**Kick-off: shelved food delivery robot**

Restaurants that rent our kiosks are short of runners. They want a four-tray robot that carries dishes from kitchen to table and brings plates back. We plan 200 a year.

**Serving**
- Four open trays, 10 kg each. Each gives a clear 300 × 380 mm with 170 mm free height, and lies 300 to 1,150 mm above the floor.
- Staff choose the table at the robot. Guests see and hear it arrive.

**Moving**
- At least 1 m/s, on slopes to 5° and over 10 mm door sills, fully loaded.
- If power fails at top speed on a dry floor, it stops within 0.8 m and holds on the slope. One person can still roll a dead robot away.
- It sees legs and chairs over at least 240° about its front, and sees stair edges. It finds its way when crowds hide the walls.
- A 12-hour shift on one charge.

**Limits**
- 500 mm wide, 730 mm long and 1,350 mm high, over everything that sticks or swings out. 60 kg empty.
- Our existing dock: two contacts 165 mm above the floor, 50 mm between centres, 29.4 V, 5 A.
- Spilled drinks, wet mopping and greasy kitchen floors.
- Emergency stop to IEC 60947-5-5.

**Abuse without damage**
- 150 N from a hand on the top tray's front edge
- 100 N sideways at the top of the frame
- 250 N slap on the emergency stop
- 500 N on a wheel that strikes a threshold

**Money and shop**
- Works cost of €3,500 each, with no more than €10,000 of tooling in all.
- We build sheet-steel kiosks and have no plastics moulding. Two fitters assemble, so nothing may need shimming or setting by feel.

## Design

## What the shift asks of it

I design to 46 kg empty. Adding up the pieces gives nearer 51 kg, so the loads below use 51 kg, or 91 kg with food.

- Climbing 5°: 91 × 9.81 × sin 5° = 78 N. Rolling adds about 16 N and a gentle 0.5 m/s² adds 46 N, so 140 N in all.
- Holding on 5°: 78 N.
- A side push of 100 N acts 696 mm above the chassis: 70 N·m.

## Choosing the layout

| Question | Chosen | Rejected, and why |
|---|---|---|
| Drive | Two driven wheels near the middle, four casters | Driven wheels at the rear, just inside the body: turning on the spot, the front corners sweep a radius of about 530 mm; here nothing sweeps more than 397 mm |
| Ground contact | Frame on casters, driven wheels sprung | Six rigid wheels: a sill under the casters lifts the driven wheels clear |
| Obstacle scanner | In a slot, beam about 317 mm up | On top: it looks over chairs and children |
| Tray frame | Tube arches with leaning front legs | Upright front legs: they block the sides of the upper trays |
| Skin | Folded steel | Moulded shells: their moulds would break the €10,000 limit |

The chassis is 390 × 586 mm. Tray rims lie at 385, 601, 829 and 1,035 mm. The tightest free height is 195 mm, between the middle tray and the studs of the top one. The head overhangs the rear of the top tray and leaves about 435 mm of its length clear.

## Keeping the driven wheels on the floor

Each wheel hangs on a milled arm that pivots 120 mm ahead of the axle. A 17 N/mm spring, squeezed 11 mm, acts 55 mm from the pivot: 187 × 55 / 120 = 86 N. With the arm's own weight a wheel presses with about 125 N on a flat floor, whatever the food weighs. Travel is ±5.5°, or ±11.5 mm, between rubber buffers.

The trailing arm favours forward drive, because thrust presses the wheel down by 85/120 of itself. At 70 N of thrust a wheel presses with 175 N and needs friction of 0.40. Braking eases it by the same rule.

## Motor, brake and hub

| Per wheel | Needed | Given |
|---|---|---|
| Torque | 47 N × 0.085 m = 4 N·m climbing steadily, 70 N × 0.085 m = 6 N·m while gaining speed | 6 rated, 13 peak |
| Speed | 112 rpm for 1 m/s | 135 rpm, 1.2 m/s |
| Holding | 39 N | 5 N·m / 0.085 m = 59 N |

The motor is direct drive, so there is no reducer to maintain. At an assumed air-gap shear of 17 kPa, the 116 × 18 mm stator gives about 6.5 N·m. A ready-made scooter hub would cost less, but has no boss for a power-off brake, so I build the hub around a bought motor core.

The wheel runs on 6001 and 6003 bearings. With about 300 N at the tyre, 46 mm outside the arm, the axle sees under 50 MPa at its flats. Even tripled at the sharp corner where they end, that is half of C45's yield, about 305 MPa. The axle's shoulder and the brake's back bear on the same face of the arm. That fixes the 1.5 mm between brake and hub cover without shims.

A locking knob on the rear wall pulls both brake levers by cable, so a dead robot rolls.

## Seeing past its own body

The slot is 54 mm high and runs 263 mm back along each side. Its rear wall is a blunt wedge with 45° flanks. It hides only 88° behind the scanner and leaves 272° open. The price is a chassis top that overhangs at the front.

Two depth cameras under the base look for feet and stair edges. A camera on the head reads ceiling tags, which crowds can't hide.

## Trays and their frame

The leaning leg meets the top tray at y = 2, so 272 mm of tray stands out in front. The hand load plus half the food gives 48 N·m there. In 2 mm S355 with 16 mm rims that is about 155 MPa. The other trays overhang less and take 1.2 mm: 10 kg amid the longest span gives 60 MPa (98 × 466 / 4 / 190). Each front ledge of the top tray carries about 204 N, 15 mm from the tube: 102 MPa. With the hand at a corner, one ledge carries about 370 N: 185 MPa. The tray's near half then sees at most 290 MPa. The top tray yields at 355 MPa, ledges and legs at 235 MPa.

If one leg took the whole side push, its foot would see 70 N·m / 1,140 mm³ = 61 MPa.

## Keeping soup out of the electrics

The bottom tray is the roof of the electrics bay, so its joint is sealed all round and the nuts in the sills are blind. Covers close the wheel wells from above. The tyres are oil-proof NBR.

## Pieces at 200 a year

| Pieces | Material | Process and what it asks |
|---|---|---|
| Body, sills, head | DC01, 1.2 and 2 mm | Laser and press brake; tabs and slots spare some welding jigs |
| Trays, base plate, head bridge | S355, 1.2 to 3 mm | The same; tray corners welded |
| Arches, rails, posts | S235 tube, 1.5 mm wall | Bent or sawn; arches and rails share one section |
| Welded pads, tray ledges | S235, 3 to 8 mm | Laser; pads for screws tapped after welding |
| Electronics plate, well covers | Aluminium 5052 | Laser, bending; no paint |
| Suspension arms, hub shells and covers | Aluminium 6061 | Milled or turned |
| Axles, pivot shaft | C45 | Turned and ground |
| Tyres | NBR | Moulded on the hub; the one moulding tool |

Bought: motor cores, brakes, bearings, casters, scanner, cameras, battery, computer, motor driver, screen and switches.

## Power, stop circuit and leads

The pack has 42 high-capacity cells of 5.8 Ah, six in parallel, and holds 25.9 V × 34.8 Ah = 901 Wh. At 58 W average that lasts 15.5 h. One contact of the stop button feeds the driver's enable and the brakes; the other feeds the main contactor. Either one alone cuts the torque.

Five leads rise to the head inside the centre post, through a 34 × 14 mm duct. Motor leads have slack loops for the swing of the arms.

## Building and servicing

1. Fit covers, scanner and cameras to the base.
2. Build both hubs and arms on the bench, slide them on one shaft, and screw it under the base. Add the casters.
3. Fit the wired electronics plate and lower the body over it. Screw the release knob into the rear wall and set its cables with the two gauges.
4. Stand the centre post and plug in its looms while the bay is open.
5. Seal the bottom tray, then fit side frames, upper trays and head.
6. Slide the battery in through the rear hatch. It comes out the same way.

## Check against the brief

- **Trays:** met. The bottom tray's four screw heads stand 3 mm up, so they lie in the 15 mm strips beside the clear area ((330 − 300) / 2), with 307 mm free between their washers (2 × (158 − 4.5)). 10 kg each; at least 330 mm flat width, 435 mm clear length and 195 mm free height; floors at 370 to 1,021 mm.
- **Table choice and arrival:** table choice met, by touchscreen. Two speakers announce the arrival, but face the rear; whether guests hear them in a full room is to be tested.
- **Speed:** met by calculation. The motors give 1.2 m/s, and the controller holds the robot to 1 m/s for the sake of the power-failure stop.
- **Slope:** met nose first at friction 0.30 for a steady climb (47 / (125 + 47 × 85 / 120)), and 0.40 while gaining speed. Grip on greasy tiles must be measured; if it is lower, the wheel springs must be stronger. Reversing uphill needs about 0.5 even at steady speed, so the computer plans every climb forwards.
- **Sills:** missed from a standstill; a run-up is to be tested. Climbing 10 mm takes about 300 N from both front casters at once. On a wet floor the tyres give about 140 N, so I expect a loaded robot to stick there. Even at friction 0.6 they give about 260 N, so it needs a run-up. Stronger wheel springs and larger casters must be sized together, at the rear too, where the same sill waits; the arms and the base must make room for them. Such springs let an empty robot lean sooner, and must still leave all its casters on the floor.
- **Power-failure stop:** missed down the slope; met by calculation on a dry, level floor, because the controller holds top speed to 1 m/s. From 1.2 m/s it would take 0.71 m at friction 0.5, plus 0.06 m if the brakes take 0.05 s to close, and about 0.84 m at 0.4. From 1 m/s it takes 0.63 m even at 0.4 (0.84 / 1.2² + 0.05). Down 5° at friction 0.5, tyres and rolling leave 92 + 16 − 78 = 30 N, so it takes about 1.6 m (91 × 1² / (2 × 30) + 0.05). For the slope the springs must be sized too, with stronger brakes.
- **Holding on the slope:** met down to friction 0.40, nose downhill (39 / (125 − 39 × 85 / 120)).
- **Rolling it away dead:** the knob pulls both brake levers, and 7 mm of its 8 mm stroke reaches them past the cables' slack. Whether that frees both discs fully, and the push force, are to be tested.
- **View:** met, 272°. Stair detection and ceiling tags to be tested.
- **Shift:** met by calculation, 15.5 h with a new pack, and 12 h until it has aged to 77% of its capacity (12 × 58 / 901). Common 5 Ah cells would give 30 Ah in the same case, and fall short of 12 h below 90%. The 58 W must still be measured over a shift.
- **Size:** met. 449 mm over casters swung outwards, 654 mm long, 1,196 mm high.
- **Mass:** met, 46 kg by design and about 51 kg by sum; to be weighed.
- **Dock:** met for the contacts, at 165 mm and 50 mm apart, and for the voltage (7 × 4.2 = 29.4 V). The head reaches 54 mm and the release knob 17 mm further back than the contacts, so we must ask you for the dock's outline.
- **Spills, mopping and grease:** to be tested. The 2 mm gap round the scanner ((84 − 80) / 2) and the four 8 mm key holes in the base below it open into the electrics bay, and the speaker grilles onto bare speaker cones. They still need a seal, plugs and splash guards.
- **Emergency stop:** standard 22 mm button with two opening contacts; certificate to be checked.
- **Hand load:** met by calculation for tray and ledges; the thin tube walls behind the ledges need a proof load.
- **Side push:** missed when empty, because the robot begins to lean on its wheel springs at 30 to 36 N and tips at 60 to 70 N at most. Loaded it tips at 105 to 130 N at most, and the lean may take that below 100 N. The legs pass by hand calculation; the frame's screwed feet and the body at the slot's ends need a proof load.
- **Slap and threshold blow:** to be tested. I estimate that a steady forward push of about 66 N at the head already lifts an empty robot's rear casters, so a slap may rock it.
- **Cost:** not costed. Folded steel, shared tube and bought casters serve it; the whole parts list must be priced against €3,500.
- **Tooling:** not costed. The tyre is the only moulding; its mould, the tube-bending tools and the jigs must be priced against €10,000.
- **Fitting:** met at the brake-release cables, whose adjusters are set with two gauges, not by feel. A 1.5 mm spacer goes under the knob, and an 8.5 mm block between each lever and the arm that holds its cable's sheath. The fitter turns the adjuster until the block no longer drops out. A lever at rest stands 9 mm off that arm (21 − 3 − 7.5 − 1.5), so the block is loose until the cable has drawn the lever in by 0.5 mm. Once the gauges are out the cable has 1 mm of slack (1.5 − 0.5) and doesn't hold the brake open. The brake gap needs no setting; the rest is to be tried in a first build.

**Dangers still to remove:** the narrow stance lets an empty robot tip sideways at about 70 N (51 × 9.81 × 157 / 1,081), or 60 N with its casters turned inwards. To bear 100 N it needs support that rolls on the floor more than 216 mm out to each side (100 × 1,081 / (51 × 9.81)) and still crosses 10 mm sills. At 46 kg that becomes 240 mm of the 250 mm allowed (100 × 1,081 / (46 × 9.81)), too tight for a wheel's width and the lean on the springs, so it also needs ballast low in the base, within the 60 kg. The lean that the wheel springs allow must be worked out, and stop, slope and sills again at the new mass. Fully loaded and stopped dead by an obstacle at full speed, it can fall forwards. There is no bumper, so the controller slows for what the cameras see. It needs support further forward that clears sills and the foot of a slope, and a contact bumper that cuts the drive, both within the 76 mm of length left (730 − 654) and clear of the front depth camera's view; a loaded dead stop and a slap must prove them.

The model that follows doesn't have these supports, the ballast or the bumper yet, nor the newly sized wheel springs, casters and brakes. Please don't release it before they are in and tested.

design.py (build123d, millimetres) builds the pieces and their assembly, and ends with product, the parts list, where each made piece names the folder of its shop programs. Part 1 of 4:

FILE: design.py
"""Four-tray delivery robot. It faces -y; its left side is +x."""
import math

from build123d import *


# Sheet: thickness, and the inside radius of its bends
SKIN, GAUGE, PLATE, HEAVY, THICK = 1.2, 2, 3, 6, 8
CLEAR = {3: 3.4, 4: 4.5, 5: 5.5, 6: 6.6}  # screw clearance holes
WIDE = {4: 5, 5: 6}  # clearance holes over the nuts of a weldment
CLINCH = {3: (4.2, 6.3, 1.5), 4: (5.4, 7.9, 2), 5: (6.4, 8.7, 2)}  # self-clinching nuts: hole, body, height
BLIND_NUT_H, BLIND_NUT_THREAD = 10, 8.5  # closed M5 self-clinching nut
RIVET_HOLE, RIVET_RIM, RIVET_FLANGE, RIVET_L = 6, 9, 1, 10  # M4 blind rivet nut
PITCH = {3: 0.5, 4: 0.7, 5: 0.8, 6: 1, 10: 1.5}
SEAM = 0.3  # root gap of a welded corner
TAB_W, TAB_PLAY = 20, 0.3  # tabs and slots that place the body's sheets for welding

# Body
WIDTH, LENGTH, CORNER = 390, 586, 20
SKIRT_Z, DECK_Z, CEILING_Z, SILL_Z = 112, 293, 347, 385
SLOT_Y, WEDGE_Y, WEDGE_ANGLE = -30, -180, 45
INNER_X, INNER_Y = WIDTH / 2 - SKIN, LENGTH / 2 - SKIN
DECK_END_Y = SLOT_Y + 10
SILL_X, REAR_SILL_Y = 169.5, 270.5
SILL_ROOT_X, SILL_DEPTH = SILL_X + 2 * GAUGE, SILL_Z - CEILING_Z - SKIN
THROAT = (40, 20, 6)  # window in the rear sill under the centre post: width, depth, and how far it runs down the flange
SEALANT_DEPTH = 10
BEARER_YS, BEARER_W, BEARER_H, BEARER_SCREW_X = (-140, 120), 30, 18, 158  # the screws lie beside the tray's clear 300 mm
LUG_W, LUG_LEG, LUG_HOLE = 30, 22, 13
LUG_SIDE_Y, LUG_END_X = 155, 130
HATCH_Z, HATCH_SIZE, HATCH_OPENING, HATCH_SCREWS = 234, (252, 216), (220, 188, 25), (236, 120)
SWITCH_AT, CHARGE_AT, ANTENNA_AT, KNOB_AT = (150, 322), (-150, 322), (-150, 280), (-150, 215)  # x, z on the rear wall
SPEAKER_XS, SPEAKER_Z, SPEAKER_SCREWS, SPEAKER_DEPTH = (60, -60), 265, 42, 22
DOCK_Z, DOCK_SCREWS = 165, 80

# Trays
TRAY_W, TRAY_L, TRAY_H, TRAY_CORNER = 338, 540, 16, 25
TRAY_RIM_ZS = (601, 829, 1035)
TRAY_SHEETS = (SKIN, SKIN, GAUGE)  # the top tray overhangs its legs most
LEDGE, LEDGE_SLOT, LEDGE_TONGUE, STUD_X, STUD_L = (26, 20), 6, (2, 4.5), 155, 12  # under the upper trays
LEDGE_ZS = [z - TRAY_H - PLATE / 2 for z in TRAY_RIM_ZS]
BOTTOM_TRAY_Z = SILL_Z - TRAY_H
FLOOR_SEAM = (248, 0.3, 0.3)  # across the bottom tray, between its front screws: length, width, depth

# Side frames and centre post
TUBE_W, TUBE_D, TUBE_WALL, TUBE_R = 25, 30, 1.5, 3
FRAME_X = (WIDTH - TUBE_W) / 2
LEG_Y, LEG_LEAN, LEG_RISE = -258, 14.5, 150
SWEEP_R, SWEEP_ANGLE, SWEEP_STRAIGHT, ARCH_R = 1600, 15, 60, 220
ARCH_ANGLE = 90 - LEG_LEAN - SWEEP_ANGLE
POST_Y, POST_D = 260, 15
ARCH_END_Y = POST_Y + POST_D / 2 - GAUGE
FOOT_SCREW_YS, FOOT_ACCESS = [-162 + 185 * k for k in range(3)], 10
MAST_W, MAST_D, MAST_Y = 40, 20, 281
MAST_FOOT, MAST_SCREW_X, MAST_SCREW_Y = (86, 22), 33, 282
DUCT = (34, 14)  # cable slot at both ends of the centre post
BRIDGE_SCREW_Z, BRIDGE_TAB, BRIDGE_TAB_W, BRIDGE_REAR_Y, BRIDGE_PAD = 1052, 25, 20, 292, (130, 338)
HEAD_SCREWS = [(x, y) for x in (50, -50) for y in (283, 326)]

# Head
HEAD_Y, HEAD_Z, HEAD_W, HEAD_H, HEAD_TOP, HEAD_TILT = 266, 1039, 208, 117, 90, 24
HOOD_LIP, CHEEK_TAB, CHEEK_FLANGE, CHEEK_SCREW_X, CHEEK_SCREW_Y, BACK_SCREW_UP = 14, 30, 18, 93, 45, 25
GLASS = (200, 116, 2)
GASKET, GASKET_SET = 1.5, 1  # foam behind the glass, free and squeezed
PANEL, PANEL_SCREWS, CLAMP_W, CLAMP_FOOT = (165, 100, 12), (140, 44), 60, 98  # 7 inch display
TURRET_D, TURRET_H, WINDOW_D, WINDOW_T = 63, 40, 56, 2
TURRET_SEAM_Z, TURRET_SEAM = 10, (1, 0.6)  # groove above its foot: width, depth
TURRET_BORE, TURRET_CIRCLE, TURRET_THREAD, CAMERA_SCREWS = 50, 56.5, 9, 30
BUTTON_AT, BUTTON_THREAD = (-76, 6), 19
STOP_THREAD, KEYWAY = 22, (3.2, 13)
ANDROID, ANDROID_Y, ANDROID_SCREWS = (110, 60), -30, (102, 52)

# Casters, lidar and guards
CASTER_X, CASTER_Y, CASTER_D, CASTER_W, CASTER_TRAIL = 157, 222, 75, 30, 30
CASTER_HEAD_D, CASTER_HEAD_Z, CASTER_RACE, CASTER_PIN = 46, 92, 6, 8
CASTER_STEM, CASTER_FLATS, CASTER_SHOULDER_Z = 12, 32, 82
LIDAR_Y, LIDAR_Z, LIDAR_D, LIDAR_BASE_H, LIDAR_ROTOR_D, LIDAR_ROTOR_H = -232, 282, 80, 19, 72, 32
LIDAR_SCREWS, BRACKET_W, BRACKET_TOP, BRACKET_SPAN, BRACKET_FOOT = 40, 64, 48, 100, 24
LIDAR_ACCESS = 8  # holes in the base plate for the key
BRACKET_SCREWS = [(x, y) for x in (114, -114) for y in (20, -20)]
DEPTH_CAMERA, DEPTH_Y, DEPTH_Z, DEPTH_SCREWS = (90, 25, 25), 237, 98, 45  # one under each end of the base, by the middle of its back
HANGER_W, HANGER_FOOT, HANGER_SCREWS = 80, 24, [(x, 15) for x in (32, -32)]
GUARD_X, GUARD_L, GUARD_Z = 190, 198, 42
GUARD_INNER_X, GUARD_FLANGE = 110, 18
GUARD_SCREWS = [(x, s * (GUARD_L / 2 + 10)) for x in (128, 170) for s in (1, -1)]

# Hub motor; z runs outward along the axle from the inner face of the wheel
AXLE_Y, WHEEL_D, WHEEL_X, WHEEL_W, HUB_D = -20, 170, 126, 46, 148
AXLE_Z, TYRE_EDGE = WHEEL_D / 2, 5
RIM_GROOVE, RIM_GROOVE_ZS = (6, 2.5), (23, 36)  # width and depth; they key the tyre
HUB_BORE, HUB_STEP, HUB_FLOOR_Z, HUB_BOSS_D, HUB_BOSS_Z = 132, 128, 42, 38, 53
COVER_T, COVER_SPIGOT_Z, COVER_CIRCLE, COVER_SCREWS, COVER_THREAD = 4, 6, 140, 6, 10
INNER_BEARING, OUTER_BEARING, SEAL = (17, 35, 10), (12, 28, 8), (17, 28, 5)  # 6003, 6001, lip seal: bore, outside, width
BEARING_RELIEF, WAVE_GAP, WAVE_SET, GLUE_GAP = 23, 0.6, 0.3, 0.05
COLLAR_Z, WEB_Z, WEB_T = COVER_SPIGOT_Z + INNER_BEARING[2], 26, 9
AXLE_END_Z, AXLE_TIP_Z, AXLE_SHANK, AXLE_FLATS = -67, 49.5, 16.8, 14
COLLAR_D, STATOR_BORE, AXLE_STEP_D, AXLE_BORE, LEAD_HOLE, LEAD_HOLE_Z = 22, 20, 16, 10, 7, 21
HOUSING_FIT, STATOR_FIT = 0.016, 0.04  # interference; the bearings' outer rings turn, and are pressed
BEARING_PLAY = 0.01  # their inner rings stand still, and slide on g6 seats
STATOR_D, STACK_Z, STACK, SLOTS, POLES, END_TURN = 116, 18, 18, 18, 20, 4
YOKE_R, TOOTH_W, TIP_R, MAGNET_Z, MAGNET_L = 41.5, 8, 55.5, 17, 20
YOKE_T, BACK_IRON = 4.5, 4.5  # iron under the stator's slots, and behind the magnets
RING_BORE, RING_D, RING_Z, RING_SHOULDER = 43, 50, 11, 47  # encoder ring
HALL_Z, HALL_RADII, HALL_ARC, HALL_POST_R, HALL_POST_ANGLE = 13, (27, 62.5), 120, 33, 42
READER_R, READER_SCREWS = 30, 16
HALL_POSTS = [(-HALL_POST_R * math.cos(math.radians(HALL_POST_ANGLE)), s * HALL_POST_R * math.sin(math.radians(HALL_POST_ANGLE))) for s in (1, -1)]

# Spring-applied brake between carrier and hub; its disc rides on a square boss of the cover
BRAKE_D, BRAKE_ZS, BRAKE_SCREWS, BRAKE_THREAD = 84, (-21, -1.5), 72, 9
DISC_D, DISC_Z, DISC_T = 66, -8, 4
BOSS_D, BOSS_FLATS, BOSS_Z, BOSS_ROOT_Z = 44, 36, -9, -1
FLATS_Z = BRAKE_ZS[0]  # the axle's shoulder and the brake's back bear on the same face of the carrier

# Hand release: a locking knob on the rear wall pulls a lever on each brake by a Bowden cable
LEVER_PIN, LEVER_ARM, LEVER_W, LEVER_T = (46, -7.5), 34, 10, 3  # y and z of its pin, and how far out the cable pulls
KNOB_D, KNOB_ROD, KNOB_STROKE, KNOB_DEPTH, KNOB_COLLAR_Z = 32, 6, 8, 50, -30
BOWDEN, BOWDEN_PITCH, BOWDEN_HOLE = 4, 5, (-150, 148)
LEVER_SWING = math.degrees(KNOB_STROKE / LEVER_ARM)

# Suspension: the frame stands on its four casters, and a spring presses each drive wheel down on a trailing arm, the carrier
PIVOT_Y, PIVOT_D, PIVOT_PLAY, TRAVEL = -140, 16, 0.1, 5.5  # travel in degrees each way
CARRIER_W, CARRIER_YS, CARRIER_ZS, STEP_Y, STEP_Z = 40, (-176, 44), (-18, 28), -46, 18  # about the axle
NOSE_Y, NOSE_Z = -140, -6  # the front caster swings under the carrier's nose
CARRIER_X = WHEEL_X + BRAKE_ZS[0] - CARRIER_W / 2
RECESS_W, CAP, CAP_SCREWS, CAP_THREAD = 52, (40, 48, 10), (20, 32), 14
AXLE_SLOT, CLAMP_GAP = 17, 0.5
SPRING_D, SPRING_WIRE, SPRING_COILS, SPRING_FREE = 25, 3.2, 6, 51  # 17 N/mm; with its own weight each wheel presses with 125 N
SPRING_Y, SPRING_SEAT, SPRING_PAD_YS = -85, (26, 3), (-105, -40)  # seat: diameter, and depth in the carrier
SPRING_Z = AXLE_Z + STEP_Z - SPRING_SEAT[1]
BUSH_D, BUSH_L, BUSH_FLANGE, THRUST_WASHER, CLIP = 20, 16, (24, 2), (17, 30, 3), (12, 23, 1.3)  # ISO 7089 M16, DIN 6799 12
SUPPORT, SUPPORT_FOOT, SUPPORT_SCREWS = (16, 25, 44), (48, 8), 38  # SK16 shaft support
WASHER_X = CARRIER_W / 2 + BUSH_FLANGE[1] + PIVOT_PLAY  # from the carrier's middle to each thrust washer
SUPPORT_X, CLIP_X = CARRIER_X - WASHER_X - THRUST_WASHER[2] - SUPPORT[0] / 2, CARRIER_X + WASHER_X + THRUST_WASHER[2]
PIVOT_L = 230
AXLE_CLIP_Z, CLIP_GROOVE = FLATS_Z - CARRIER_W - PIVOT_PLAY, CLIP[2] + 0.05
BUFFER_D, BUFFER_H, BUFFER_STUD, BUMP_Y = 20, 12, 10, -54  # the rear one meets the spring pad, the front one the cross tube

# Base and what it carries
BAR, BAR_L, BAR_X, BAR_Y, PAD, PIVOT_PAD = 20, 350, 52, 185, 40, (20, 56)
BAR_Z = SKIRT_Z + THICK  # underside of the frame tubes
PAN_Z, BASE_Z = BAR_Z + BAR, BAR_Z + BAR + GAUGE  # the two faces of the base plate
BASE_GAP, WELL_XS, WELL_L, BRAKE_NOTCH = 0.8, (120, 178), 160, (17, 36)
WELL_COVER_XS, WELL_COVER_L, WELL_COVER_H, WELL_COVER_FOOT = (97, 184), 170, 48, 118
UPRIGHT_L, UPRIGHTS = 93, [(x, y) for x in (120, -120) for y in (118, 250)]
PLUG_FLANGE, MOUNT = 2, 15
BATTERY, BATTERY_Y, FOAM, SQUEEZED, END_PAD = (130, 200, 88), -15, 3, 2, (36, 60)
TOP_FOAM, TOP_SQUEEZED = 6, 4  # the pad under the strap; the pads are soft sponge, 25 kPa at a third squeezed
HANDLE_X, HANDLE_W, HANDLE_L, HANDLE_ZS = -42, 20, 70, (36, 84)  # webbing loop on the pack
CRADLE_W, CRADLE_SIDE, CRADLE_EAR, STRAP_W = 138, 30, 22, 40
RUNNER_W, RUNNER_END_Y = 20, 288  # the pack slides on two runners from the hatch to its place
TONGUE_L, TONGUE_ANGLE, TONGUE_TIP, TONGUE_SLOT = 15, 20, 20, (42, 10)  # the strap's ramped tongue, and its slot in the cradle
CRADLE_FRONT_Y, CRADLE_REAR_Y = (BATTERY_Y + s * (BATTERY[1] / 2 + SQUEEZED) for s in (-1, 1))
BATTERY_Z = BASE_Z + GAUGE
STRAP_SCREW_X, STRAP_SCREW_Z = 81, CRADLE_SIDE - CRADLE_EAR / 2
SHELF_W, SHELF_YS = 330, (-8, 264)
SHELF_Z = BASE_Z + UPRIGHT_L + PLUG_FLANGE + MOUNT
SHELF_TOP = SHELF_Z + GAUGE
MOTOR_LEAD, BRAKE_LEAD, USB_LEAD = 8, 3, 4
GROMMET_HOLE, GROMMET_BORE, MOTOR_BORE_Y, BRAKE_BORE_Y = 20, 13, -2.4, 4.4
MOTOR_HOLES, USB_HOLES, BATTERY_HOLE, USB_SHELF_HOLE = [(100, 145), (-100, 145)], [(-60, -222), (-84, 222)], (42, 120), (-145, 145)
SHELF_HOLES = [*MOTOR_HOLES, BATTERY_HOLE, USB_SHELF_HOLE]
EAR, UNIT_SCREW_PITCH = 12, 80  # mounting ears of the cased units
COMPUTER, COMPUTER_AT = (130, 100, 34), (-90, 52)
DRIVER, DRIVER_AT = (150, 97, 31), (78, 52)
CONTACTOR, CONTACTOR_AT = (76, 32, 32), (105, 180)
FUSE, FUSE_AT = (100, 40, 24), (108, 221)
TAP_FUSE, TAP_FUSE_AT = (44, 24, 20), (140, 146)
DIODE, DIODE_AT = (96, 24, 20), (-35, 120)
POWER_BOARD, POWER_AT = (100, 100), (-5, 190)
CONTROL_BOARD, CONTROL_AT = (80, 60), (-112, 200)
BOARD_T, BOARD_HOLE, BOARD_EDGE, STANDOFF = 1.6, 3.2, 5, 10
POWER_PLUGS = {"supply": (30, 42), "head": (-8, 42), "computer": (-26, 42), "control": (-43, 8), "stop": (42, 0), "coil": (42, -24), "enable": (28, -43),
               "left": (10, -43), "right": (-8, -43), "interlock": (-28, -43), "knob": (-43, -26)}
CONTROL_PLUGS = {"power": (34, 0), "can": (18, -24), "computer": (-12, -24), "button": (12, 24), "debug": (-14, 24), "charge": (-34, 0)}
HALL_PADS = (-33, 0)

BOTTOM = (Align.CENTER, Align.CENTER, Align.MIN)
TOP = (Align.CENTER, Align.CENTER, Align.MAX)
X, Y, Z = Vector(1, 0, 0), Vector(0, 1, 0), Vector(0, 0, 1)


def sin(angle):
    return math.sin(math.radians(angle))


def cos(angle):
    return math.cos(math.radians(angle))


def tan(angle):
    return math.tan(math.radians(angle))


def corners(across, along, centre=(0, 0)):
    return [(centre[0] + sx * across / 2, centre[1] + sy * along / 2) for sx in (1, -1) for sy in (1, -1)]


def board_holes(size, centre=(0, 0)):
    return corners(size[0] - 2 * BOARD_EDGE, size[1] - 2 * BOARD_EDGE, centre)


def circle_of(diameter, count, first=0):
    return [(diameter / 2 * cos(first + 360 * k / count), diameter / 2 * sin(first + 360 * k / count)) for k in range(count)]


def on(point, normal):
    """The place of a fastener whose z axis stands on a face."""
    return Location(Plane(origin=point, z_dir=normal))


def folded(plane, points, thickness, radius=None):
    """The section of a folded sheet through its mid-line points."""
    with BuildSketch() as section:
        with BuildLine():
            FilletPolyline(*points, radius=(radius or thickness) + thickness / 2)
        trace(line_width=thickness)
    return plane * section.sketch


def flange(start, end, up, height, thickness, radius=None):
    """Folds a square flange on the right-hand edge start-end of a sheet; its back lies radius + thickness further out."""
    start, along = Vector(start), Vector(end) - Vector(start)
    radius, outward = radius or thickness, along.normalized().cross(up)
    middle = radius + thickness / 2
    plane = Plane(origin=start, x_dir=outward, z_dir=outward.cross(up))
    section = folded(plane, [(-1, thickness / 2), (middle, thickness / 2), (middle, height)], thickness, radius)
    extrude(section, amount=along.length, dir=along.normalized())


def pierce(points, diameter, depth, plane=Plane.XY):
    """Holes from a plane along its normal; a negative depth goes against it."""
    with BuildSketch() as holes:
        with Locations(*points):
            Circle(diameter / 2)
    extrude(plane * holes.sketch, amount=depth, dir=plane.z_dir, mode=Mode.SUBTRACT)


def turned(profile):
    """Revolves a profile of (radius, z) corners about z."""
    with BuildSketch(Plane.XZ) as section:
        Polygon(*profile, align=None)
    revolve(section.sketch, Axis.Z)


def blind_threads(points, size, depth, plane):
    """Tapped holes into a face: the thread, then the tap drill three pitches deeper."""
    pierce(points, size, -depth, plane)
    pierce(points, size - PITCH[size], -depth - 3 * PITCH[size], plane)


def tube_section(plane, across, deep):
    with BuildSketch() as section:
        RectangleRounded(across, deep, TUBE_R)
        RectangleRounded(across - 2 * TUBE_WALL, deep - 2 * TUBE_WALL, TUBE_R - TUBE_WALL, mode=Mode.SUBTRACT)
    return plane * section.sketch


def ring(bore, outside, height):
    with BuildPart() as part:
        Cylinder(outside / 2, height, align=BOTTOM)
        Cylinder(bore / 2, height, align=BOTTOM, mode=Mode.SUBTRACT)
    return part.part


# ---------------------------------------------------------------- body

REAR_WALL = Plane(origin=(0, LENGTH / 2, 0), x_dir=X, z_dir=-Y)
LUGS = [((s * INNER_X, y), -s * X) for s in (1, -1) for y in (LUG_SIDE_Y, -LUG_SIDE_Y)] + [((x, s * INNER_Y), -s * Y) for s in (1, -1) for x in (LUG_END_X, -LUG_END_X)]
BODY_SCREWS = [(x + way.X * LUG_HOLE, y + way.Y * LUG_HOLE) for (x, y), way in LUGS]


def make_body_shell():
    """One strip; its butt weld lies on the right side, where the slot ends, and is ground flush. The sills lie on its top edge, between teeth."""
    with BuildPart() as shell:
        with BuildSketch(Plane.XY.offset(SKIRT_Z)):
            RectangleRounded(WIDTH, LENGTH, CORNER)
            RectangleRounded(2 * INNER_X, 2 * INNER_Y, CORNER - SKIN, mode=Mode.SUBTRACT)
        extrude(amount=SILL_Z - SKIRT_Z)
        with Locations((0, SLOT_Y, DECK_Z - SKIN)):
            Box(2 * WIDTH, LENGTH, CEILING_Z - DECK_Z + 2 * SKIN + TAB_PLAY, align=(Align.CENTER, Align.MAX, Align.MIN), mode=Mode.SUBTRACT)
        with Locations(*[(s * (SILL_ROOT_X + (WIDTH - TAB_PLAY) / 2), 0, SILL_Z) for s in (1, -1)]):
            Box(WIDTH, 2 * LENGTH, GAUGE, align=TOP, mode=Mode.SUBTRACT)
        with Locations((0, LENGTH / 2, SILL_Z)):
            Box(2 * SILL_X + TAB_PLAY, CORNER, GAUGE, align=TOP, mode=Mode.SUBTRACT)
        with BuildSketch(REAR_WALL):
            with Locations((0, HATCH_Z)):
                RectangleRounded(*HATCH_OPENING)
        extrude(amount=SKIN, mode=Mode.SUBTRACT)
        pierce(corners(*HATCH_SCREWS, (0, HATCH_Z)), CLINCH[4][0], SKIN, REAR_WALL)
        pierce([SWITCH_AT], STOP_THREAD + 0.3, SKIN, REAR_WALL)
        with BuildSketch(REAR_WALL):
            with Locations(SWITCH_AT):
                Rectangle(KEYWAY[1], KEYWAY[0], align=(Align.MIN, Align.CENTER))
        extrude(amount=SKIN, mode=Mode.SUBTRACT)
        pierce([CHARGE_AT, ANTENNA_AT, KNOB_AT], 16.3, SKIN, REAR_WALL)  # GX16 socket, M16 antenna stud, M16 guide of the release knob
    return shell.part


WALL_END_X = INNER_X - SKIN / 2 * sin(WEDGE_ANGLE)
WALL_NOSE_X = WALL_END_X - (SLOT_Y - WEDGE_Y) / tan(WEDGE_ANGLE)
WALL_TABS = [Pos(0, WEDGE_Y), *[Pos(s * (WALL_END_X + WALL_NOSE_X) / 2, (SLOT_Y + WEDGE_Y) / 2) * Rot(0, 0, s * WEDGE_ANGLE) for s in (1, -1)]]


def make_slot_ceiling():
    """It lies on the edge of the slot at the body's outside size; only its tail goes inside."""
    with BuildPart() as ceiling:
        with BuildSketch():
            RectangleRounded(WIDTH, LENGTH, CORNER)
            with Locations((0, SLOT_Y)):
                Rectangle(2 * WIDTH, LENGTH, align=(Align.CENTER, Align.MIN), mode=Mode.SUBTRACT)
                Rectangle(2 * (INNER_X - TAB_PLAY), DECK_END_Y - SLOT_Y, align=(Align.CENTER, Align.MIN))
            with Locations(*WALL_TABS):
                Rectangle(TAB_W + TAB_PLAY, SKIN + TAB_PLAY, mode=Mode.SUBTRACT)
        extrude(amount=SKIN)
    return ceiling.part


def make_front_deck():
    with BuildPart() as deck:
        add(make_slot_ceiling())
        pierce([(0, LIDAR_Y)], LIDAR_D + 4, SKIN)
    return deck.part


def make_slot_wall():
    line = [(-WALL_END_X, SLOT_Y), (-WALL_NOSE_X, WEDGE_Y), (WALL_NOSE_X, WEDGE_Y), (WALL_END_X, SLOT_Y)]
    with BuildPart() as wall:
        extrude(folded(Plane.XY, line, SKIN), amount=CEILING_Z - DECK_Z, dir=Z)
        with BuildSketch(Plane.XY.offset(-SKIN)):
            with Locations(*WALL_TABS):
                Rectangle(TAB_W, SKIN)
        extrude(amount=CEILING_Z - DECK_Z + 2 * SKIN)
    return wall.part


def make_left_sill():
    end = INNER_Y - TAB_PLAY
    with BuildPart() as sill:
        with BuildSketch():
            RectangleRounded(WIDTH, LENGTH, CORNER)
            with Locations((SILL_ROOT_X, 0)):
                Rectangle(WIDTH, LENGTH, align=(Align.MAX, Align.CENTER), mode=Mode.SUBTRACT)
        extrude(amount=-GAUGE)
        flange((SILL_ROOT_X, -end, 0), (SILL_ROOT_X, end, 0), -Z, SILL_DEPTH, GAUGE)
        pierce([(FRAME_X, y) for y in FOOT_SCREW_YS], CLINCH[5][0], -GAUGE)
        with BuildSketch(Plane.YZ.offset(SILL_X)):
            with Locations(*[(y, BOTTOM_TRAY_Z - SILL_Z - SKIN) for y in BEARER_YS]):
                Rectangle(TAB_W + TAB_PLAY, GAUGE, align=(Align.CENTER, Align.MIN))  # the bearers' tabs lie in these
        extrude(amount=GAUGE, mode=Mode.SUBTRACT)
    return sill.part


def make_right_sill():
    with BuildPart() as sill:
        add(mirror(make_left_sill(), Plane.YZ, mode=Mode.PRIVATE))
    return sill.part


def make_rear_sill():
    """Its window runs over the bend, so that the looms' plugs pass the whole duct; the flange goes on unbroken below it."""
    root = REAR_SILL_Y + 2 * GAUGE
    with BuildPart() as sill:
        with Locations((0, LENGTH / 2)):
            Box(2 * SILL_X, LENGTH / 2 - root, GAUGE, align=(Align.CENTER, Align.MAX, Align.MAX))
        flange((SILL_X, root, 0), (-SILL_X, root, 0), -Z, SILL_DEPTH, GAUGE)
        with Locations((0, REAR_SILL_Y)):
            Box(*THROAT, align=(Align.CENTER, Align.MIN, Align.MAX), mode=Mode.SUBTRACT)
        pierce([(x, MAST_SCREW_Y) for x in (MAST_SCREW_X, -MAST_SCREW_X)], CLINCH[5][0], -GAUGE)
    return sill.part


def make_tray_bearer():
    y, z = (BEARER_W - SKIN) / 2, -SKIN / 2
    with BuildPart() as bearer:
        extrude(folded(Plane.YZ, [(-y, -BEARER_H), (-y, z), (y, z), (y, -BEARER_H)], SKIN), amount=SILL_X, both=True)
        Box(2 * (SILL_X + GAUGE), TAB_W, SKIN, align=TOP)
        pierce([(BEARER_SCREW_X, 0), (-BEARER_SCREW_X, 0)], CLINCH[4][0], -SKIN)
    return bearer.part


def make_body_lug():
    with BuildPart() as lug:
        extrude(folded(Plane.XZ, [(GAUGE / 2, LUG_LEG), (GAUGE / 2, GAUGE / 2), (LUG_LEG, GAUGE / 2)], GAUGE), amount=LUG_W / 2, both=True)
        pierce([(LUG_HOLE, 0)], CLINCH[4][0], GAUGE)
    return lug.part


def make_rear_hatch():
    """Its x is the robot's x, its y is up, and z points into the body."""
    with BuildPart() as hatch:
        with BuildSketch():
            RectangleRounded(*HATCH_SIZE, 10)
        extrude(amount=SKIN)
        pierce(corners(*HATCH_SCREWS), CLEAR[4], SKIN)
        for x in SPEAKER_XS:
            grille = [(0, 0), *circle_of(16, 6), *circle_of(32, 12)]
            pierce([(x + u, SPEAKER_Z - HATCH_Z + v) for u, v in grille], 4, SKIN)
            pierce(corners(SPEAKER_SCREWS, SPEAKER_SCREWS, (x, SPEAKER_Z - HATCH_Z)), CLEAR[3], SKIN)
        pierce([(s * DOCK_SCREWS / 2, DOCK_Z - HATCH_Z) for s in (1, -1)], CLEAR[4], SKIN)
        pierce([(0, DOCK_Z - HATCH_Z)], 12, SKIN)
    return hatch.part


# ---------------------------------------------------------------- side frames


def arch_points():
    """Centre line (y, z) of the leg: its foot, then the ends of each straight and arc."""
    y, z, angle = LEG_Y, SILL_Z, LEG_LEAN
    points = [(y, z)]
    for straight, radius, turn in ((LEG_RISE, SWEEP_R, SWEEP_ANGLE), (SWEEP_STRAIGHT, ARCH_R, ARCH_ANGLE)):
        y, z = y + straight * sin(angle), z + straight * cos(angle)
        points.append((y, z))
        y, z = y + radius * (cos(angle) - cos(angle + turn)), z + radius * (sin(angle + turn) - sin(angle))
        points.append((y, z))
        angle += turn
    return points


def leg_y(z):
    """Where the leg's centre line crosses a height within one of its two arcs."""
    points = arch_points()
    (y0, z0), radius, angle = (points[1], SWEEP_R, LEG_LEAN) if z < points[2][1] else (points[3], ARCH_R, LEG_LEAN + SWEEP_ANGLE)
    return y0 + radius * (cos(angle) - math.sqrt(1 - (sin(angle) + (z - z0) / radius) ** 2))


ARCH_Z = arch_points()[-1][1]
TRIM = 60  # the bent blank is this much longer at each end


def make_left_arch():
    foot, *bends = arch_points()
    start = (foot[0] - TRIM * sin(LEG_LEAN), foot[1] - TRIM * cos(LEG_LEAN))
    with BuildPart() as arch:
        with BuildLine(Plane.YZ) as path:
            Line(start, bends[0])
            RadiusArc(bends[0], bends[1], SWEEP_R)
            Line(bends[1], bends[2])
            RadiusArc(bends[2], bends[3], ARCH_R)
            Line(bends[3], (ARCH_END_Y, ARCH_Z))
        sweep(tube_section(Plane(origin=(0, *start), x_dir=X, z_dir=(0, sin(LEG_LEAN), cos(LEG_LEAN))), TUBE_W, TUBE_D), path.line)
        split(bisect_by=Plane.XY.offset(SILL_Z), keep=Keep.TOP)
        pierce([(leg_y(z), z) for z in LEDGE_ZS], RIVET_HOLE, -TUBE_W, Plane.YZ)
    return arch.part


def make_right_arch():
    with BuildPart() as arch:
        add(mirror(make_left_arch(), Plane.YZ, mode=Mode.PRIVATE))
    return arch.part


def make_arch_cap():
    with BuildPart() as cap:
        with BuildSketch():
            RectangleRounded(TUBE_W, TUBE_D, TUBE_R)
        extrude(amount=GAUGE)
    return cap.part


POST_TOP_Z, POST_HOLE_ZS = ARCH_Z - TUBE_D / 2, [*LEDGE_ZS, BRIDGE_SCREW_Z]


def make_corner_post():
    with BuildPart() as post:
        extrude(tube_section(Plane.XY.offset(SILL_Z), TUBE_W, POST_D), amount=POST_TOP_Z - SILL_Z)
        pierce([(0, z) for z in POST_HOLE_ZS], RIVET_HOLE, -TUBE_W, Plane.YZ)
    return post.part


LEDGE_X = FRAME_X - TUBE_W / 2


def make_tray_ledge():
    """About the hole in the tube that takes its tongue. The tray's stud slides into the slot from the front."""
    slot_x, front = STUD_X - LEDGE_X, -LEDGE[1] / 2
    with BuildPart() as ledge:
        with BuildSketch() as blank:
            Rectangle(*LEDGE, align=(Align.MAX, Align.CENTER))
            fillet(blank.vertices().group_by(Axis.X)[0], 3)
            Rectangle(*LEDGE_TONGUE, align=(Align.MIN, Align.CENTER))
            with Locations((slot_x, front)):
                SlotCenterToCenter(LEDGE[1], LEDGE_SLOT, rotation=90, mode=Mode.SUBTRACT)
            chamfer([v for v in blank.vertices().group_by(Axis.Y)[0] if abs(v.X - slot_x) < LEDGE_SLOT], 1.5)
        extrude(amount=PLATE / 2, both=True)
    return ledge.part


RAIL_FRONT_Y = LEG_Y + TUBE_D / 2 / cos(LEG_LEAN) + TUBE_D / 2 * tan(LEG_LEAN)
RAIL_REAR_Y = POST_Y - POST_D / 2


def make_foot_rail():
    with BuildPart() as rail:
        extrude(tube_section(Plane.XZ.offset(-RAIL_REAR_Y), TUBE_W, TUBE_D), amount=RAIL_REAR_Y - LEG_Y)
        split(bisect_by=Plane(origin=(0, RAIL_FRONT_Y, 0), z_dir=(0, cos(LEG_LEAN), -sin(LEG_LEAN))), keep=Keep.TOP)
        pierce([(0, y) for y in FOOT_SCREW_YS], FOOT_ACCESS, TUBE_D)
        pierce([(0, y) for y in FOOT_SCREW_YS], WIDE[5], -TUBE_D)
    return rail.part


MAST_ZS = (SILL_Z + HEAVY, HEAD_Z - PLATE)


def make_centre_post():
    with BuildPart() as post:
        extrude(tube_section(Plane.XY.offset(MAST_ZS[0]), MAST_W, MAST_D), amount=MAST_ZS[1] - MAST_ZS[0])
    return post.part


def make_post_foot():
    with BuildPart() as foot:
        with BuildSketch():
            with Locations((0, MAST_SCREW_Y - MAST_Y)):
                RectangleRounded(*MAST_FOOT, 3)
            RectangleRounded(*DUCT, 3, mode=Mode.SUBTRACT)
        extrude(amount=HEAVY)
        pierce([(x, MAST_SCREW_Y - MAST_Y) for x in (MAST_SCREW_X, -MAST_SCREW_X)], WIDE[5], HEAVY)
    return foot.part


def make_head_bridge():
    root, front, back = TRAY_W / 2 - 2 * PLATE, POST_Y - BRIDGE_TAB_W / 2, POST_Y + BRIDGE_TAB_W / 2
    half = [(root, front), (root, back), (root - 2 * PLATE, back), (BRIDGE_PAD[0] / 2 + 20, BRIDGE_REAR_Y), (BRIDGE_PAD[0] / 2, BRIDGE_PAD[1])]
    with BuildPart() as bridge:
        with BuildSketch():
            Polygon(*half, *[(-x, y) for x, y in reversed(half)], align=None)
            with Locations((0, MAST_Y)):
                RectangleRounded(*DUCT, 3, mode=Mode.SUBTRACT)
        extrude(amount=PLATE)
        flange((root, front, 0), (root, back, 0), Z, BRIDGE_TAB, PLATE)
        flange((-root, back, 0), (-root, front, 0), Z, BRIDGE_TAB, PLATE)
        pierce(HEAD_SCREWS, CLEAR[4], PLATE)
        pierce([(POST_Y, BRIDGE_SCREW_Z - MAST_ZS[1])], WIDE[4], WIDTH, Plane.YZ.offset(-WIDTH / 2))
    return bridge.part


# ---------------------------------------------------------------- trays


def tray(front, corner, sheet):
    """A folded pan. Tabs of the side rims wrap round the front corners."""
    # The corner seams are drawn as folded, without the welds that close them
    bend = 2 * sheet
    x, rear = TRAY_W / 2, TRAY_L / 2
    step = corner or bend
    with BuildPart() as pan:
        with BuildSketch() as floor:
            with Locations((0, front + bend)):
                Rectangle(TRAY_W - 2 * bend, rear - front - 2 * bend, align=(Align.CENTER, Align.MIN))
            if corner:
                fillet(floor.vertices().group_by(Axis.Y)[0], corner - bend)
        extrude(amount=sheet)
        flange((x - bend, front + step, 0), (x - bend, rear - bend, 0), Z, TRAY_H, sheet)
        flange((x - bend, rear - bend, 0), (0, rear - bend, 0), Z, TRAY_H, sheet)
        flange((0, front + bend, 0), (x - step - SEAM, front + bend, 0), Z, TRAY_H, sheet)
        with BuildSketch(Plane.XY.offset(bend)):
            with Locations((x, rear), *([] if corner else [(x, front + bend)])):
                Rectangle(sheet, bend, align=Align.MAX)
        extrude(amount=TRAY_H - bend)
        if corner:
            with BuildSketch(Plane.XY.offset(bend)):
                with Locations((x - corner, front + corner)):
                    Circle(corner)
                    Circle(corner - sheet, mode=Mode.SUBTRACT)
                    Rectangle(corner, corner, align=(Align.MIN, Align.MAX), mode=Mode.INTERSECT)
            extrude(amount=TRAY_H - bend)
        split(bisect_by=Plane.YZ, keep=Keep.TOP)
        mirror(about=Plane.YZ)
    return pan.part


def tray_studs(level):
    return [(x, y) for x in (STUD_X, -STUD_X) for y in (leg_y(LEDGE_ZS[level]), POST_Y)]


def upper_tray(level):
    """Four studs are pressed flush into its floor, so nothing stands in the pan."""
    with BuildPart() as pan:
        add(tray(-TRAY_L / 2, TRAY_CORNER, TRAY_SHEETS[level]))
        pierce(tray_studs(level), 4, TRAY_SHEETS[level])
    return pan.part


def make_lower_tray():
    return upper_tray(0)


def make_middle_tray():
    return upper_tray(1)


def make_top_tray():
    return upper_tray(2)


BOTTOM_TRAY_Y = -INNER_Y + SILL_X - TRAY_W / 2
BOTTOM_TRAY_SCREWS = [(x, y) for y in BEARER_YS for x in (BEARER_SCREW_X, -BEARER_SCREW_X)]


def make_bottom_tray():
    with BuildPart() as pan:
        add(tray(BOTTOM_TRAY_Y, 0, SKIN))
        pierce(BOTTOM_TRAY_SCREWS, WIDE[4], SKIN)
        with Locations((0, BEARER_YS[0], SKIN)):
            Box(*FLOOR_SEAM, align=TOP, mode=Mode.SUBTRACT)  # the seam is engraved, so that the roof of the electrics stays in one piece
    return pan.part


def make_tray_sealant():
    """Fills the joint all round the bottom tray, which is the roof of the battery and electronics bay, level with the sills."""
    bend = 2 * GAUGE
    with BuildPart() as bead:
        with BuildSketch():
            with Locations((0, -INNER_Y)):
                Rectangle(2 * SILL_X, INNER_Y + REAR_SILL_Y, align=(Align.CENTER, Align.MIN))
            with Locations((0, BOTTOM_TRAY_Y)):
                Rectangle(TRAY_W, TRAY_L / 2 - BOTTOM_TRAY_Y, align=(Align.CENTER, Align.MIN), mode=Mode.SUBTRACT)
        extrude(amount=-SEALANT_DEPTH)
        sides = [(Plane(origin=(s * SILL_X, -s * INNER_Y, 0), x_dir=s * X, z_dir=-s * Y), 2 * INNER_Y) for s in (1, -1)]
        rear = [(Plane(origin=(x, REAR_SILL_Y, 0), x_dir=Y, z_dir=X), SILL_X - THROAT[0] / 2) for x in (SILL_X, -THROAT[0] / 2)]
        for plane, length in sides + rear:
            with BuildSketch(plane):
                Rectangle(bend, bend, align=(Align.MIN, Align.MAX))
                with Locations((bend, -bend)):
                    Circle(bend, mode=Mode.SUBTRACT)
            extrude(amount=-length)
        with Locations((0, REAR_SILL_Y)):
            Box(THROAT[0], SKIN, THROAT[2], align=(Align.CENTER, Align.MIN, Align.MAX))  # under the post's foot
    return bead.part


# ---------------------------------------------------------------- head, about the middle of its underside


def slope_y(z, inset=0):
    return HEAD_TOP / 2 + (HEAD_H - z) * tan(HEAD_TILT) - inset / cos(HEAD_TILT)


FACE = Plane(origin=(0, -slope_y(HEAD_H / 2), HEAD_H / 2), x_dir=X, z_dir=(0, -cos(HEAD_TILT), sin(HEAD_TILT)))
BACK = Plane(origin=(0, slope_y(HEAD_H / 2), HEAD_H / 2), x_dir=-X, z_dir=(0, cos(HEAD_TILT), sin(HEAD_TILT)))
CROWN = Plane.XY.offset(HEAD_H)
TURRET_SCREWS = circle_of(TURRET_CIRCLE, 3, 90)


def make_head_hood():
    mid, top, lip = SKIN / 2, HEAD_H - SKIN / 2, HEAD_H - HOOD_LIP
    with BuildPart() as hood:
        line = [(-slope_y(mid, mid), mid), (-slope_y(top, mid), top), (slope_y(top, mid), top), (slope_y(lip, mid), lip)]
        extrude(folded(Plane.YZ, line, SKIN), amount=HEAD_W / 2, both=True)
        with BuildSketch(FACE):
            RectangleRounded(PANEL[0] + 2, PANEL[1] + 2, 1)
        extrude(amount=-SKIN, mode=Mode.SUBTRACT)
        pierce([*TURRET_SCREWS, *circle_of(CAMERA_SCREWS, 2)], CLEAR[3], -SKIN, CROWN)
        pierce([(0, 0)], 12, -SKIN, CROWN)
        pierce([BUTTON_AT], BUTTON_THREAD + 0.3, -SKIN, CROWN)
    return hood.part


def make_left_cheek():
    """A plate that is welded into the hood, with a tab for the floor and one for the back."""
    x, top, lip, root = HEAD_W / 2, HEAD_H - SKIN, HEAD_H - HOOD_LIP + 1, GAUGE + 2 * SKIN
    outline = [(-slope_y(GAUGE, SKIN), GAUGE), (slope_y(GAUGE, GAUGE), GAUGE), (slope_y(lip, GAUGE), lip), (slope_y(lip, SKIN), lip), (slope_y(top, SKIN), top), (-slope_y(top, SKIN), top)]
    with BuildPart() as cheek:
        with BuildSketch(Plane.YZ.offset(x)) as plate:
            Polygon(*outline, align=None)
            fillet(plate.vertices().group_by(Axis.Y)[-1], SKIN)
            fillet(plate.vertices().sort_by(Axis.X)[-1], GAUGE)
        extrude(amount=-SKIN)
        for point, outward in ((Vector(x, CHEEK_SCREW_Y, 0), -Z), (BACK.from_local_coords((-x, BACK_SCREW_UP, 0)), BACK.z_dir)):
            seat = Plane(origin=point, x_dir=X, z_dir=outward)
            with Locations(seat):
                Box(2 * SKIN, CHEEK_TAB + 2 * SKIN, root, align=TOP, mode=Mode.SUBTRACT)
            flange(*[seat.from_local_coords((0, s * CHEEK_TAB / 2, -root)) for s in (-1, 1)], -X, CHEEK_FLANGE, SKIN)
            pierce([(CHEEK_SCREW_X - x, 0)], CLINCH[4][0], -root, seat)
    return cheek.part


def make_right_cheek():
    with BuildPart() as cheek:
        add(mirror(make_left_cheek(), Plane.YZ, mode=Mode.PRIVATE))
    return cheek.part


def make_head_back():
    """Floor and back in one, thick enough for a slap on the stop button."""
    mid, edge = GAUGE / 2, HEAD_H - HOOD_LIP - 0.5
    with BuildPart() as back:
        line = [(-slope_y(GAUGE, SKIN) + 0.5, mid), (slope_y(mid, mid), mid), (slope_y(edge, mid), edge)]
        extrude(folded(Plane.YZ, line, GAUGE), amount=HEAD_W / 2, both=True)
        with BuildSketch():
            with Locations((0, MAST_Y - HEAD_Y)):
                RectangleRounded(*DUCT, 3)
        extrude(amount=GAUGE, mode=Mode.SUBTRACT)
        pierce([(x, y - HEAD_Y) for x, y in HEAD_SCREWS], CLINCH[4][0], GAUGE)
        pierce(corners(*ANDROID_SCREWS, (0, ANDROID_Y)), CLINCH[3][0], GAUGE)
        pierce([(s * CHEEK_SCREW_X, CHEEK_SCREW_Y) for s in (1, -1)], CLEAR[4], GAUGE)
        pierce([(s * CHEEK_SCREW_X, BACK_SCREW_UP) for s in (1, -1)], CLEAR[4], -GAUGE, BACK)
        pierce([(0, 0)], STOP_THREAD + 0.3, -GAUGE, BACK)
    return back.part


def make_screen_gasket():
    with BuildPart() as gasket:
        with BuildSketch():
            RectangleRounded(GLASS[0] - 2, GLASS[1] - 2, 2)
            RectangleRounded(PANEL[0] + 4, PANEL[1] + 4, 2, mode=Mode.SUBTRACT)
        extrude(amount=GASKET)
    return gasket.part


def make_screen_clamp():
    """About the outer face of the hood: its foot bears inside the hood and its back draws the display onto its gasket."""
    leg, foot, back, screw_x = PANEL[0] / 2 + 2 * SKIN, -1.5 * SKIN, GASKET_SET - PANEL[2] - SKIN / 2, PANEL_SCREWS[0] / 2
    with BuildPart() as clamp:
        extrude(folded(Plane.XZ, [(screw_x - 8, back), (leg, back), (leg, foot), (CLAMP_FOOT, foot)], SKIN), amount=CLAMP_W / 2, both=True)
        pierce([(screw_x, s * PANEL_SCREWS[1] / 2) for s in (1, -1)], CLEAR[3], -2 * PANEL[2])
    return clamp.part


def make_camera_housing():
    r, bore, seat = TURRET_D / 2, TURRET_BORE / 2, WINDOW_D / 2 + 0.1
    with BuildPart() as housing:
        turned([(bore, 0), (r, 0), (r, TURRET_H - 1), (r - 1, TURRET_H), (seat, TURRET_H), (seat, TURRET_H - WINDOW_T), (bore, TURRET_H - WINDOW_T)])
        with Locations((0, 0, TURRET_SEAM_Z)):
            add(ring(TURRET_D - 2 * TURRET_SEAM[1], 2 * TURRET_D, TURRET_SEAM[0]), mode=Mode.SUBTRACT)
        blind_threads(TURRET_SCREWS, 3, TURRET_THREAD, Plane(origin=(0, 0, 0), x_dir=-X, z_dir=-Z))
    return housing.part


def make_camera_window():
    with BuildPart() as window:
        Cylinder(WINDOW_D / 2, WINDOW_T, align=BOTTOM)
    return window.part


# ---------------------------------------------------------------- base


def both_sides(points):
    """Points about the left wheel, and those about the right one, which is the same wheel turned about."""
    return [(s * x, AXLE_Y + s * y) for s in (1, -1) for x, y in points]


CASTERS = corners(2 * CASTER_X, 2 * CASTER_Y)
BRACKET_FIXINGS = [(x, LIDAR_Y + y) for x, y in BRACKET_SCREWS]
HANGER_FIXINGS = [(s * x, s * (y - DEPTH_Y)) for s in (1, -1) for x, y in HANGER_SCREWS]


def make_base_plate():
    with BuildPart() as plate:
        with BuildSketch():
            RectangleRounded(2 * (INNER_X - BASE_GAP), 2 * (INNER_Y - BASE_GAP), CORNER - SKIN - BASE_GAP)
            with Locations(*both_sides([(sum(WELL_XS) / 2, 0)])):
                RectangleRounded(WELL_XS[1] - WELL_XS[0], WELL_L, 4, mode=Mode.SUBTRACT)
            with Locations(*both_sides([(WELL_XS[0], 0)])):
                RectangleRounded(2 * BRAKE_NOTCH[0], BRAKE_NOTCH[1], 4, mode=Mode.SUBTRACT)  # the brake rises into it
        extrude(amount=GAUGE)
        pierce(BODY_SCREWS + both_sides(GUARD_SCREWS) + BRACKET_FIXINGS, WIDE[4], GAUGE)
        pierce(HANGER_FIXINGS, 4, GAUGE)  # flush studs, so nothing stands in the battery's way
        pierce([*MOTOR_HOLES, *USB_HOLES, BOWDEN_HOLE], GROMMET_HOLE, GAUGE)
        pierce(corners(LIDAR_SCREWS, LIDAR_SCREWS, (0, LIDAR_Y)), LIDAR_ACCESS, GAUGE)
    return plate.part


def make_frame_tube():
    with BuildPart() as tube:
        extrude(tube_section(Plane.XY, BAR, BAR), amount=BAR_L / 2, both=True)
    return tube.part


def make_upright():
    with BuildPart() as tube:
        extrude(tube_section(Plane.XY, BAR, BAR), amount=UPRIGHT_L)
    return tube.part


def make_caster_pad():
    """About a caster's stem, which screws in from below; toward -y it lies under the cross tube."""
    with BuildPart() as pad:
        with BuildSketch():
            with Locations((0, PAD / 2)):
                RectangleRounded(PAD, PAD / 2 + CASTER_Y - BAR_Y + BAR / 2, 4, align=(Align.CENTER, Align.MAX))
        extrude(amount=THICK)
        pierce([(0, 0)], 10, THICK)
    return pad.part


SUPPORT_HOLES = circle_of(SUPPORT_SCREWS, 2, 90)


def make_pivot_pad():
    with BuildPart() as pad:
        with BuildSketch():
            RectangleRounded(*PIVOT_PAD, 4)
        extrude(amount=THICK)
        pierce(SUPPORT_HOLES, 5, THICK)
    return pad.part


def make_spring_pad():
    """About the spring, which its hole locates. It lies under the base plate, butts on a frame tube toward -x, and takes the rear buffer."""
    (front, rear), root = SPRING_PAD_YS, BAR_X + BAR / 2 - CARRIER_X
    with BuildPart() as pad:
        with BuildSketch() as blank:
            with Locations((root, front - SPRING_Y)):
                Rectangle(SPRING_SEAT[0] / 2 + HEAVY - root, rear - front, align=Align.MIN)
            fillet(blank.vertices().group_by(Axis.X)[-1], 4)
        extrude(amount=HEAVY / 2, both=True)
        pierce([(0, 0)], SPRING_SEAT[0], HEAVY, Plane.XY.offset(-HEAVY / 2))
    return pad.part


STRAP_H = GAUGE + BATTERY[2] + TOP_SQUEEZED  # underside of the strap above the cradle's underside
STRAP_SCREWS = [(x, STRAP_SCREW_Z) for x in (STRAP_SCREW_X, -STRAP_SCREW_X)]
STRAP_SEAT = Plane.XZ.offset(-CRADLE_REAR_Y)

def make_battery_cradle():
    """Its floor is two runners that reach to the hatch. An ear on each side wall takes a screw of the strap, which faces the hatch."""
    x, front, rear = CRADLE_W / 2 - 2 * GAUGE, CRADLE_FRONT_Y + GAUGE, CRADLE_REAR_Y - 2 * GAUGE
    wall, ear_zs = CRADLE_W / 2 - GAUGE, (CRADLE_SIDE - CRADLE_EAR, CRADLE_SIDE)
    with BuildPart() as cradle:
        with BuildSketch() as floor:
            with Locations((0, front)):
                Rectangle(2 * x, RUNNER_END_Y - front, align=(Align.CENTER, Align.MIN))
            with Locations((0, front + RUNNER_W)):
                RectangleRounded(2 * (x - RUNNER_W), LENGTH, 8, align=(Align.CENTER, Align.MIN), mode=Mode.SUBTRACT)
            fillet(floor.vertices().group_by(Axis.Y)[-1], 5)
        extrude(amount=GAUGE)
        flange((x, front + 10, 0), (x, rear, 0), Z, CRADLE_SIDE, GAUGE)
        flange((-x, rear, 0), (-x, front + 10, 0), Z, CRADLE_SIDE, GAUGE)
        flange((-x, front, 0), (x, front, 0), Z, STRAP_H + 12, GAUGE)
        for s in (1, -1):
            flange(*[(s * wall, rear, z) for z in ear_zs[::s]], s * X, CRADLE_EAR + GAUGE, GAUGE)
        with BuildSketch(Plane.XZ.offset(-CRADLE_FRONT_Y)):
            with Locations((0, STRAP_H + GAUGE)):
                Rectangle(*TONGUE_SLOT, align=(Align.CENTER, Align.MAX))
        extrude(amount=GAUGE, mode=Mode.SUBTRACT)
        pierce(STRAP_SCREWS, CLINCH[4][0], GAUGE, STRAP_SEAT)
    return cradle.part


def make_battery_strap():
    """Its tongue is tapered and bent down: it finds the slot with the pad still free, and the slot's upper edge draws it down on the pack."""
    leg, top, knee = CRADLE_REAR_Y + GAUGE / 2, STRAP_H + GAUGE / 2, CRADLE_FRONT_Y - 3 * GAUGE
    tip = (knee - TONGUE_L * cos(TONGUE_ANGLE), top - TONGUE_L * sin(TONGUE_ANGLE))
    with BuildPart() as strap:
        extrude(folded(Plane.YZ, [tip, (knee, top), (leg, top), (leg, STRAP_SCREW_Z)], GAUGE), amount=STRAP_W / 2, both=True)
        with BuildSketch(Plane(origin=(0, *tip), x_dir=X, z_dir=(0, -sin(TONGUE_ANGLE), cos(TONGUE_ANGLE)))):
            Polygon((TONGUE_TIP / 2, 0), (STRAP_W / 2, 0), (STRAP_W / 2, (STRAP_W - TONGUE_TIP) / 2), align=None)
            mirror(about=Plane.YZ)
        extrude(amount=GAUGE, both=True, mode=Mode.SUBTRACT)
        with BuildSketch(STRAP_SEAT):
            with Locations((0, STRAP_SCREW_Z)):
                RectangleRounded(CRADLE_W + 2 * CRADLE_EAR, CRADLE_EAR, 4)
        extrude(amount=-GAUGE)
        pierce(STRAP_SCREWS, WIDE[4], -GAUGE, STRAP_SEAT)
    return strap.part


def make_battery_pad():
    with BuildPart() as pad:
        with BuildSketch():
            RectangleRounded(*END_PAD, 5)
        extrude(amount=TOP_FOAM)
    return pad.part


def make_end_pad():
    with BuildPart() as pad:
        with BuildSketch():
            RectangleRounded(*END_PAD, 5)
        extrude(amount=FOAM)
    return pad.part


def make_lidar_bracket():
    top, foot = LIDAR_Z - BASE_Z - GAUGE / 2, GAUGE / 2
    half = [(BRACKET_TOP, top), (BRACKET_SPAN, foot), (BRACKET_SPAN + BRACKET_FOOT, foot)]
    with BuildPart() as bracket:
        extrude(folded(Plane.XZ, [*[(-x, z) for x, z in reversed(half)], *half], GAUGE), amount=BRACKET_W / 2, both=True)
        pierce(BRACKET_SCREWS, CLINCH[4][0], GAUGE)
        pierce(corners(LIDAR_SCREWS, LIDAR_SCREWS), CLEAR[3], LIDAR_Z)
        pierce([(0, 0)], 16, LIDAR_Z)
    return bracket.part


def make_camera_hanger():
    """About the middle of the back of a depth camera, which looks toward -y."""
    top = PAN_Z - DEPTH_Z - SKIN / 2
    with BuildPart() as hanger:
        extrude(folded(Plane.YZ, [(SKIN / 2, -DEPTH_CAMERA[1] / 2), (SKIN / 2, top), (HANGER_FOOT, top)], SKIN), amount=HANGER_W / 2, both=True)
        pierce(circle_of(DEPTH_SCREWS, 2), CLEAR[3], -SKIN, Plane.XZ)
        pierce([(0, 0)], 16, -SKIN, Plane.XZ)
        pierce(HANGER_SCREWS, CLEAR[4], PAN_Z)
    return hanger.part


def ear_holes(size, centre=(0, 0)):
    """Two holes in each ear of a wide unit, one in each of a narrow one."""
    return sorted(set(corners(size[0] - EAR, UNIT_SCREW_PITCH if size[1] > UNIT_SCREW_PITCH else 0, centre)))


CASED = {"Computer": (COMPUTER, COMPUTER_AT), "Servo driver": (DRIVER, DRIVER_AT), "Contactor": (CONTACTOR, CONTACTOR_AT), "Fuse block": (FUSE, FUSE_AT), "Charge diode": (DIODE, DIODE_AT),
         "Tap fuse": (TAP_FUSE, TAP_FUSE_AT)}
UNIT_SCREWS = [point for size, centre in CASED.values() for point in ear_holes(size, centre)]
SHELF_STANDOFFS = board_holes(POWER_BOARD, POWER_AT) + board_holes(CONTROL_BOARD, CONTROL_AT)


def make_electronics_plate():
    with BuildPart() as plate:
        with BuildSketch():
            with Locations((0, SHELF_YS[0])):
                RectangleRounded(SHELF_W, SHELF_YS[1] - SHELF_YS[0], 8, align=(Align.CENTER, Align.MIN))
        extrude(amount=GAUGE)
        pierce(UPRIGHTS, WIDE[5], GAUGE)
        pierce(SHELF_HOLES, GROMMET_HOLE, GAUGE)
        pierce(UNIT_SCREWS, CLINCH[4][0], GAUGE)
        pierce(SHELF_STANDOFFS, CLINCH[3][0], GAUGE)
    return plate.part


def circuit_board(size):
    with BuildPart() as board:
        Box(*size, BOARD_T, align=BOTTOM)
        pierce(board_holes(size), BOARD_HOLE, BOARD_T)
    return board.part


def make_power_board():
    return circuit_board(POWER_BOARD)


def make_control_board():
    return circuit_board(CONTROL_BOARD)


# ---------------------------------------------------------------- suspension


def make_wheel_guard():
    x, y, root = GUARD_X - SKIN / 2, (GUARD_L - SKIN) / 2, PAN_Z - 2 * SKIN
    with BuildPart() as guard:
        extrude(folded(Plane.XY.offset(GUARD_Z), [(GUARD_INNER_X, -y), (x, -y), (x, y), (GUARD_INNER_X, y)], SKIN), amount=root - GUARD_Z, dir=Z)
        with Locations((x, 0, root)):
            Box(SKIN, GUARD_L - 8 * SKIN, 2 * SKIN, align=BOTTOM)
        inside, end = y - SKIN / 2, GUARD_X - 5 * SKIN
        flange((GUARD_INNER_X, inside, root), (end, inside, root), Y, GUARD_FLANGE + SKIN, SKIN)
        flange((end, -inside, root), (GUARD_INNER_X, -inside, root), -Y, GUARD_FLANGE + SKIN, SKIN)
        pierce(GUARD_SCREWS, CLEAR[4], PAN_Z)
    return guard.part


def make_well_cover():
    """Shuts the wheel well off from the electronics."""
    inner, outer, end = WELL_COVER_XS[0] + 2 * SKIN, WELL_COVER_XS[1] - 2 * SKIN, WELL_COVER_L / 2 - 2 * SKIN
    y, foot, top = (WELL_COVER_L - SKIN) / 2, SKIN / 2, WELL_COVER_H - SKIN / 2
    line = [(-WELL_COVER_FOOT, foot), (-y, foot), (-y, top), (y, top), (y, foot), (WELL_COVER_FOOT, foot)]
    with BuildPart() as cover:
        extrude(folded(Plane.YZ.offset(inner), line, SKIN), amount=outer - inner, dir=X)
        flange((inner, -end, WELL_COVER_H), (inner, end, WELL_COVER_H), -Z, WELL_COVER_H, SKIN)
        flange((outer, end, WELL_COVER_H), (outer, -end, WELL_COVER_H), -Z, WELL_COVER_H, SKIN)
        pierce(GUARD_SCREWS, CLINCH[4][0], SKIN)
    return cover.part


def make_pivot_shaft():
    r, end, groove, c = PIVOT_D / 2, PIVOT_L / 2, CLIP_X + CLIP_GROOVE, 1
    half = [(r, CLIP_X), (CLIP[0] / 2, CLIP_X), (CLIP[0] / 2, groove), (r, groove), (r, end - c), (r - c, end), (0, end)]
    with BuildPart() as shaft:
        turned([*[(radius, -z) for radius, z in reversed(half)], *half])
    return shaft.part


RECESS_Z = CLAMP_GAP - AXLE_FLATS / 2
CARRIER_PIVOT, CARRIER_SPRING = (PIVOT_Y - AXLE_Y, 0), (0, SPRING_Y - AXLE_Y)
CARRIER_BUFFERS = [(0, -BAR_Y - AXLE_Y, STEP_Z), (0, BUMP_Y - AXLE_Y, CARRIER_ZS[1])]  # they end the wheel's fall and its rise
CARRIER_SIDE = Plane.YZ.offset(-CARRIER_W / 2)
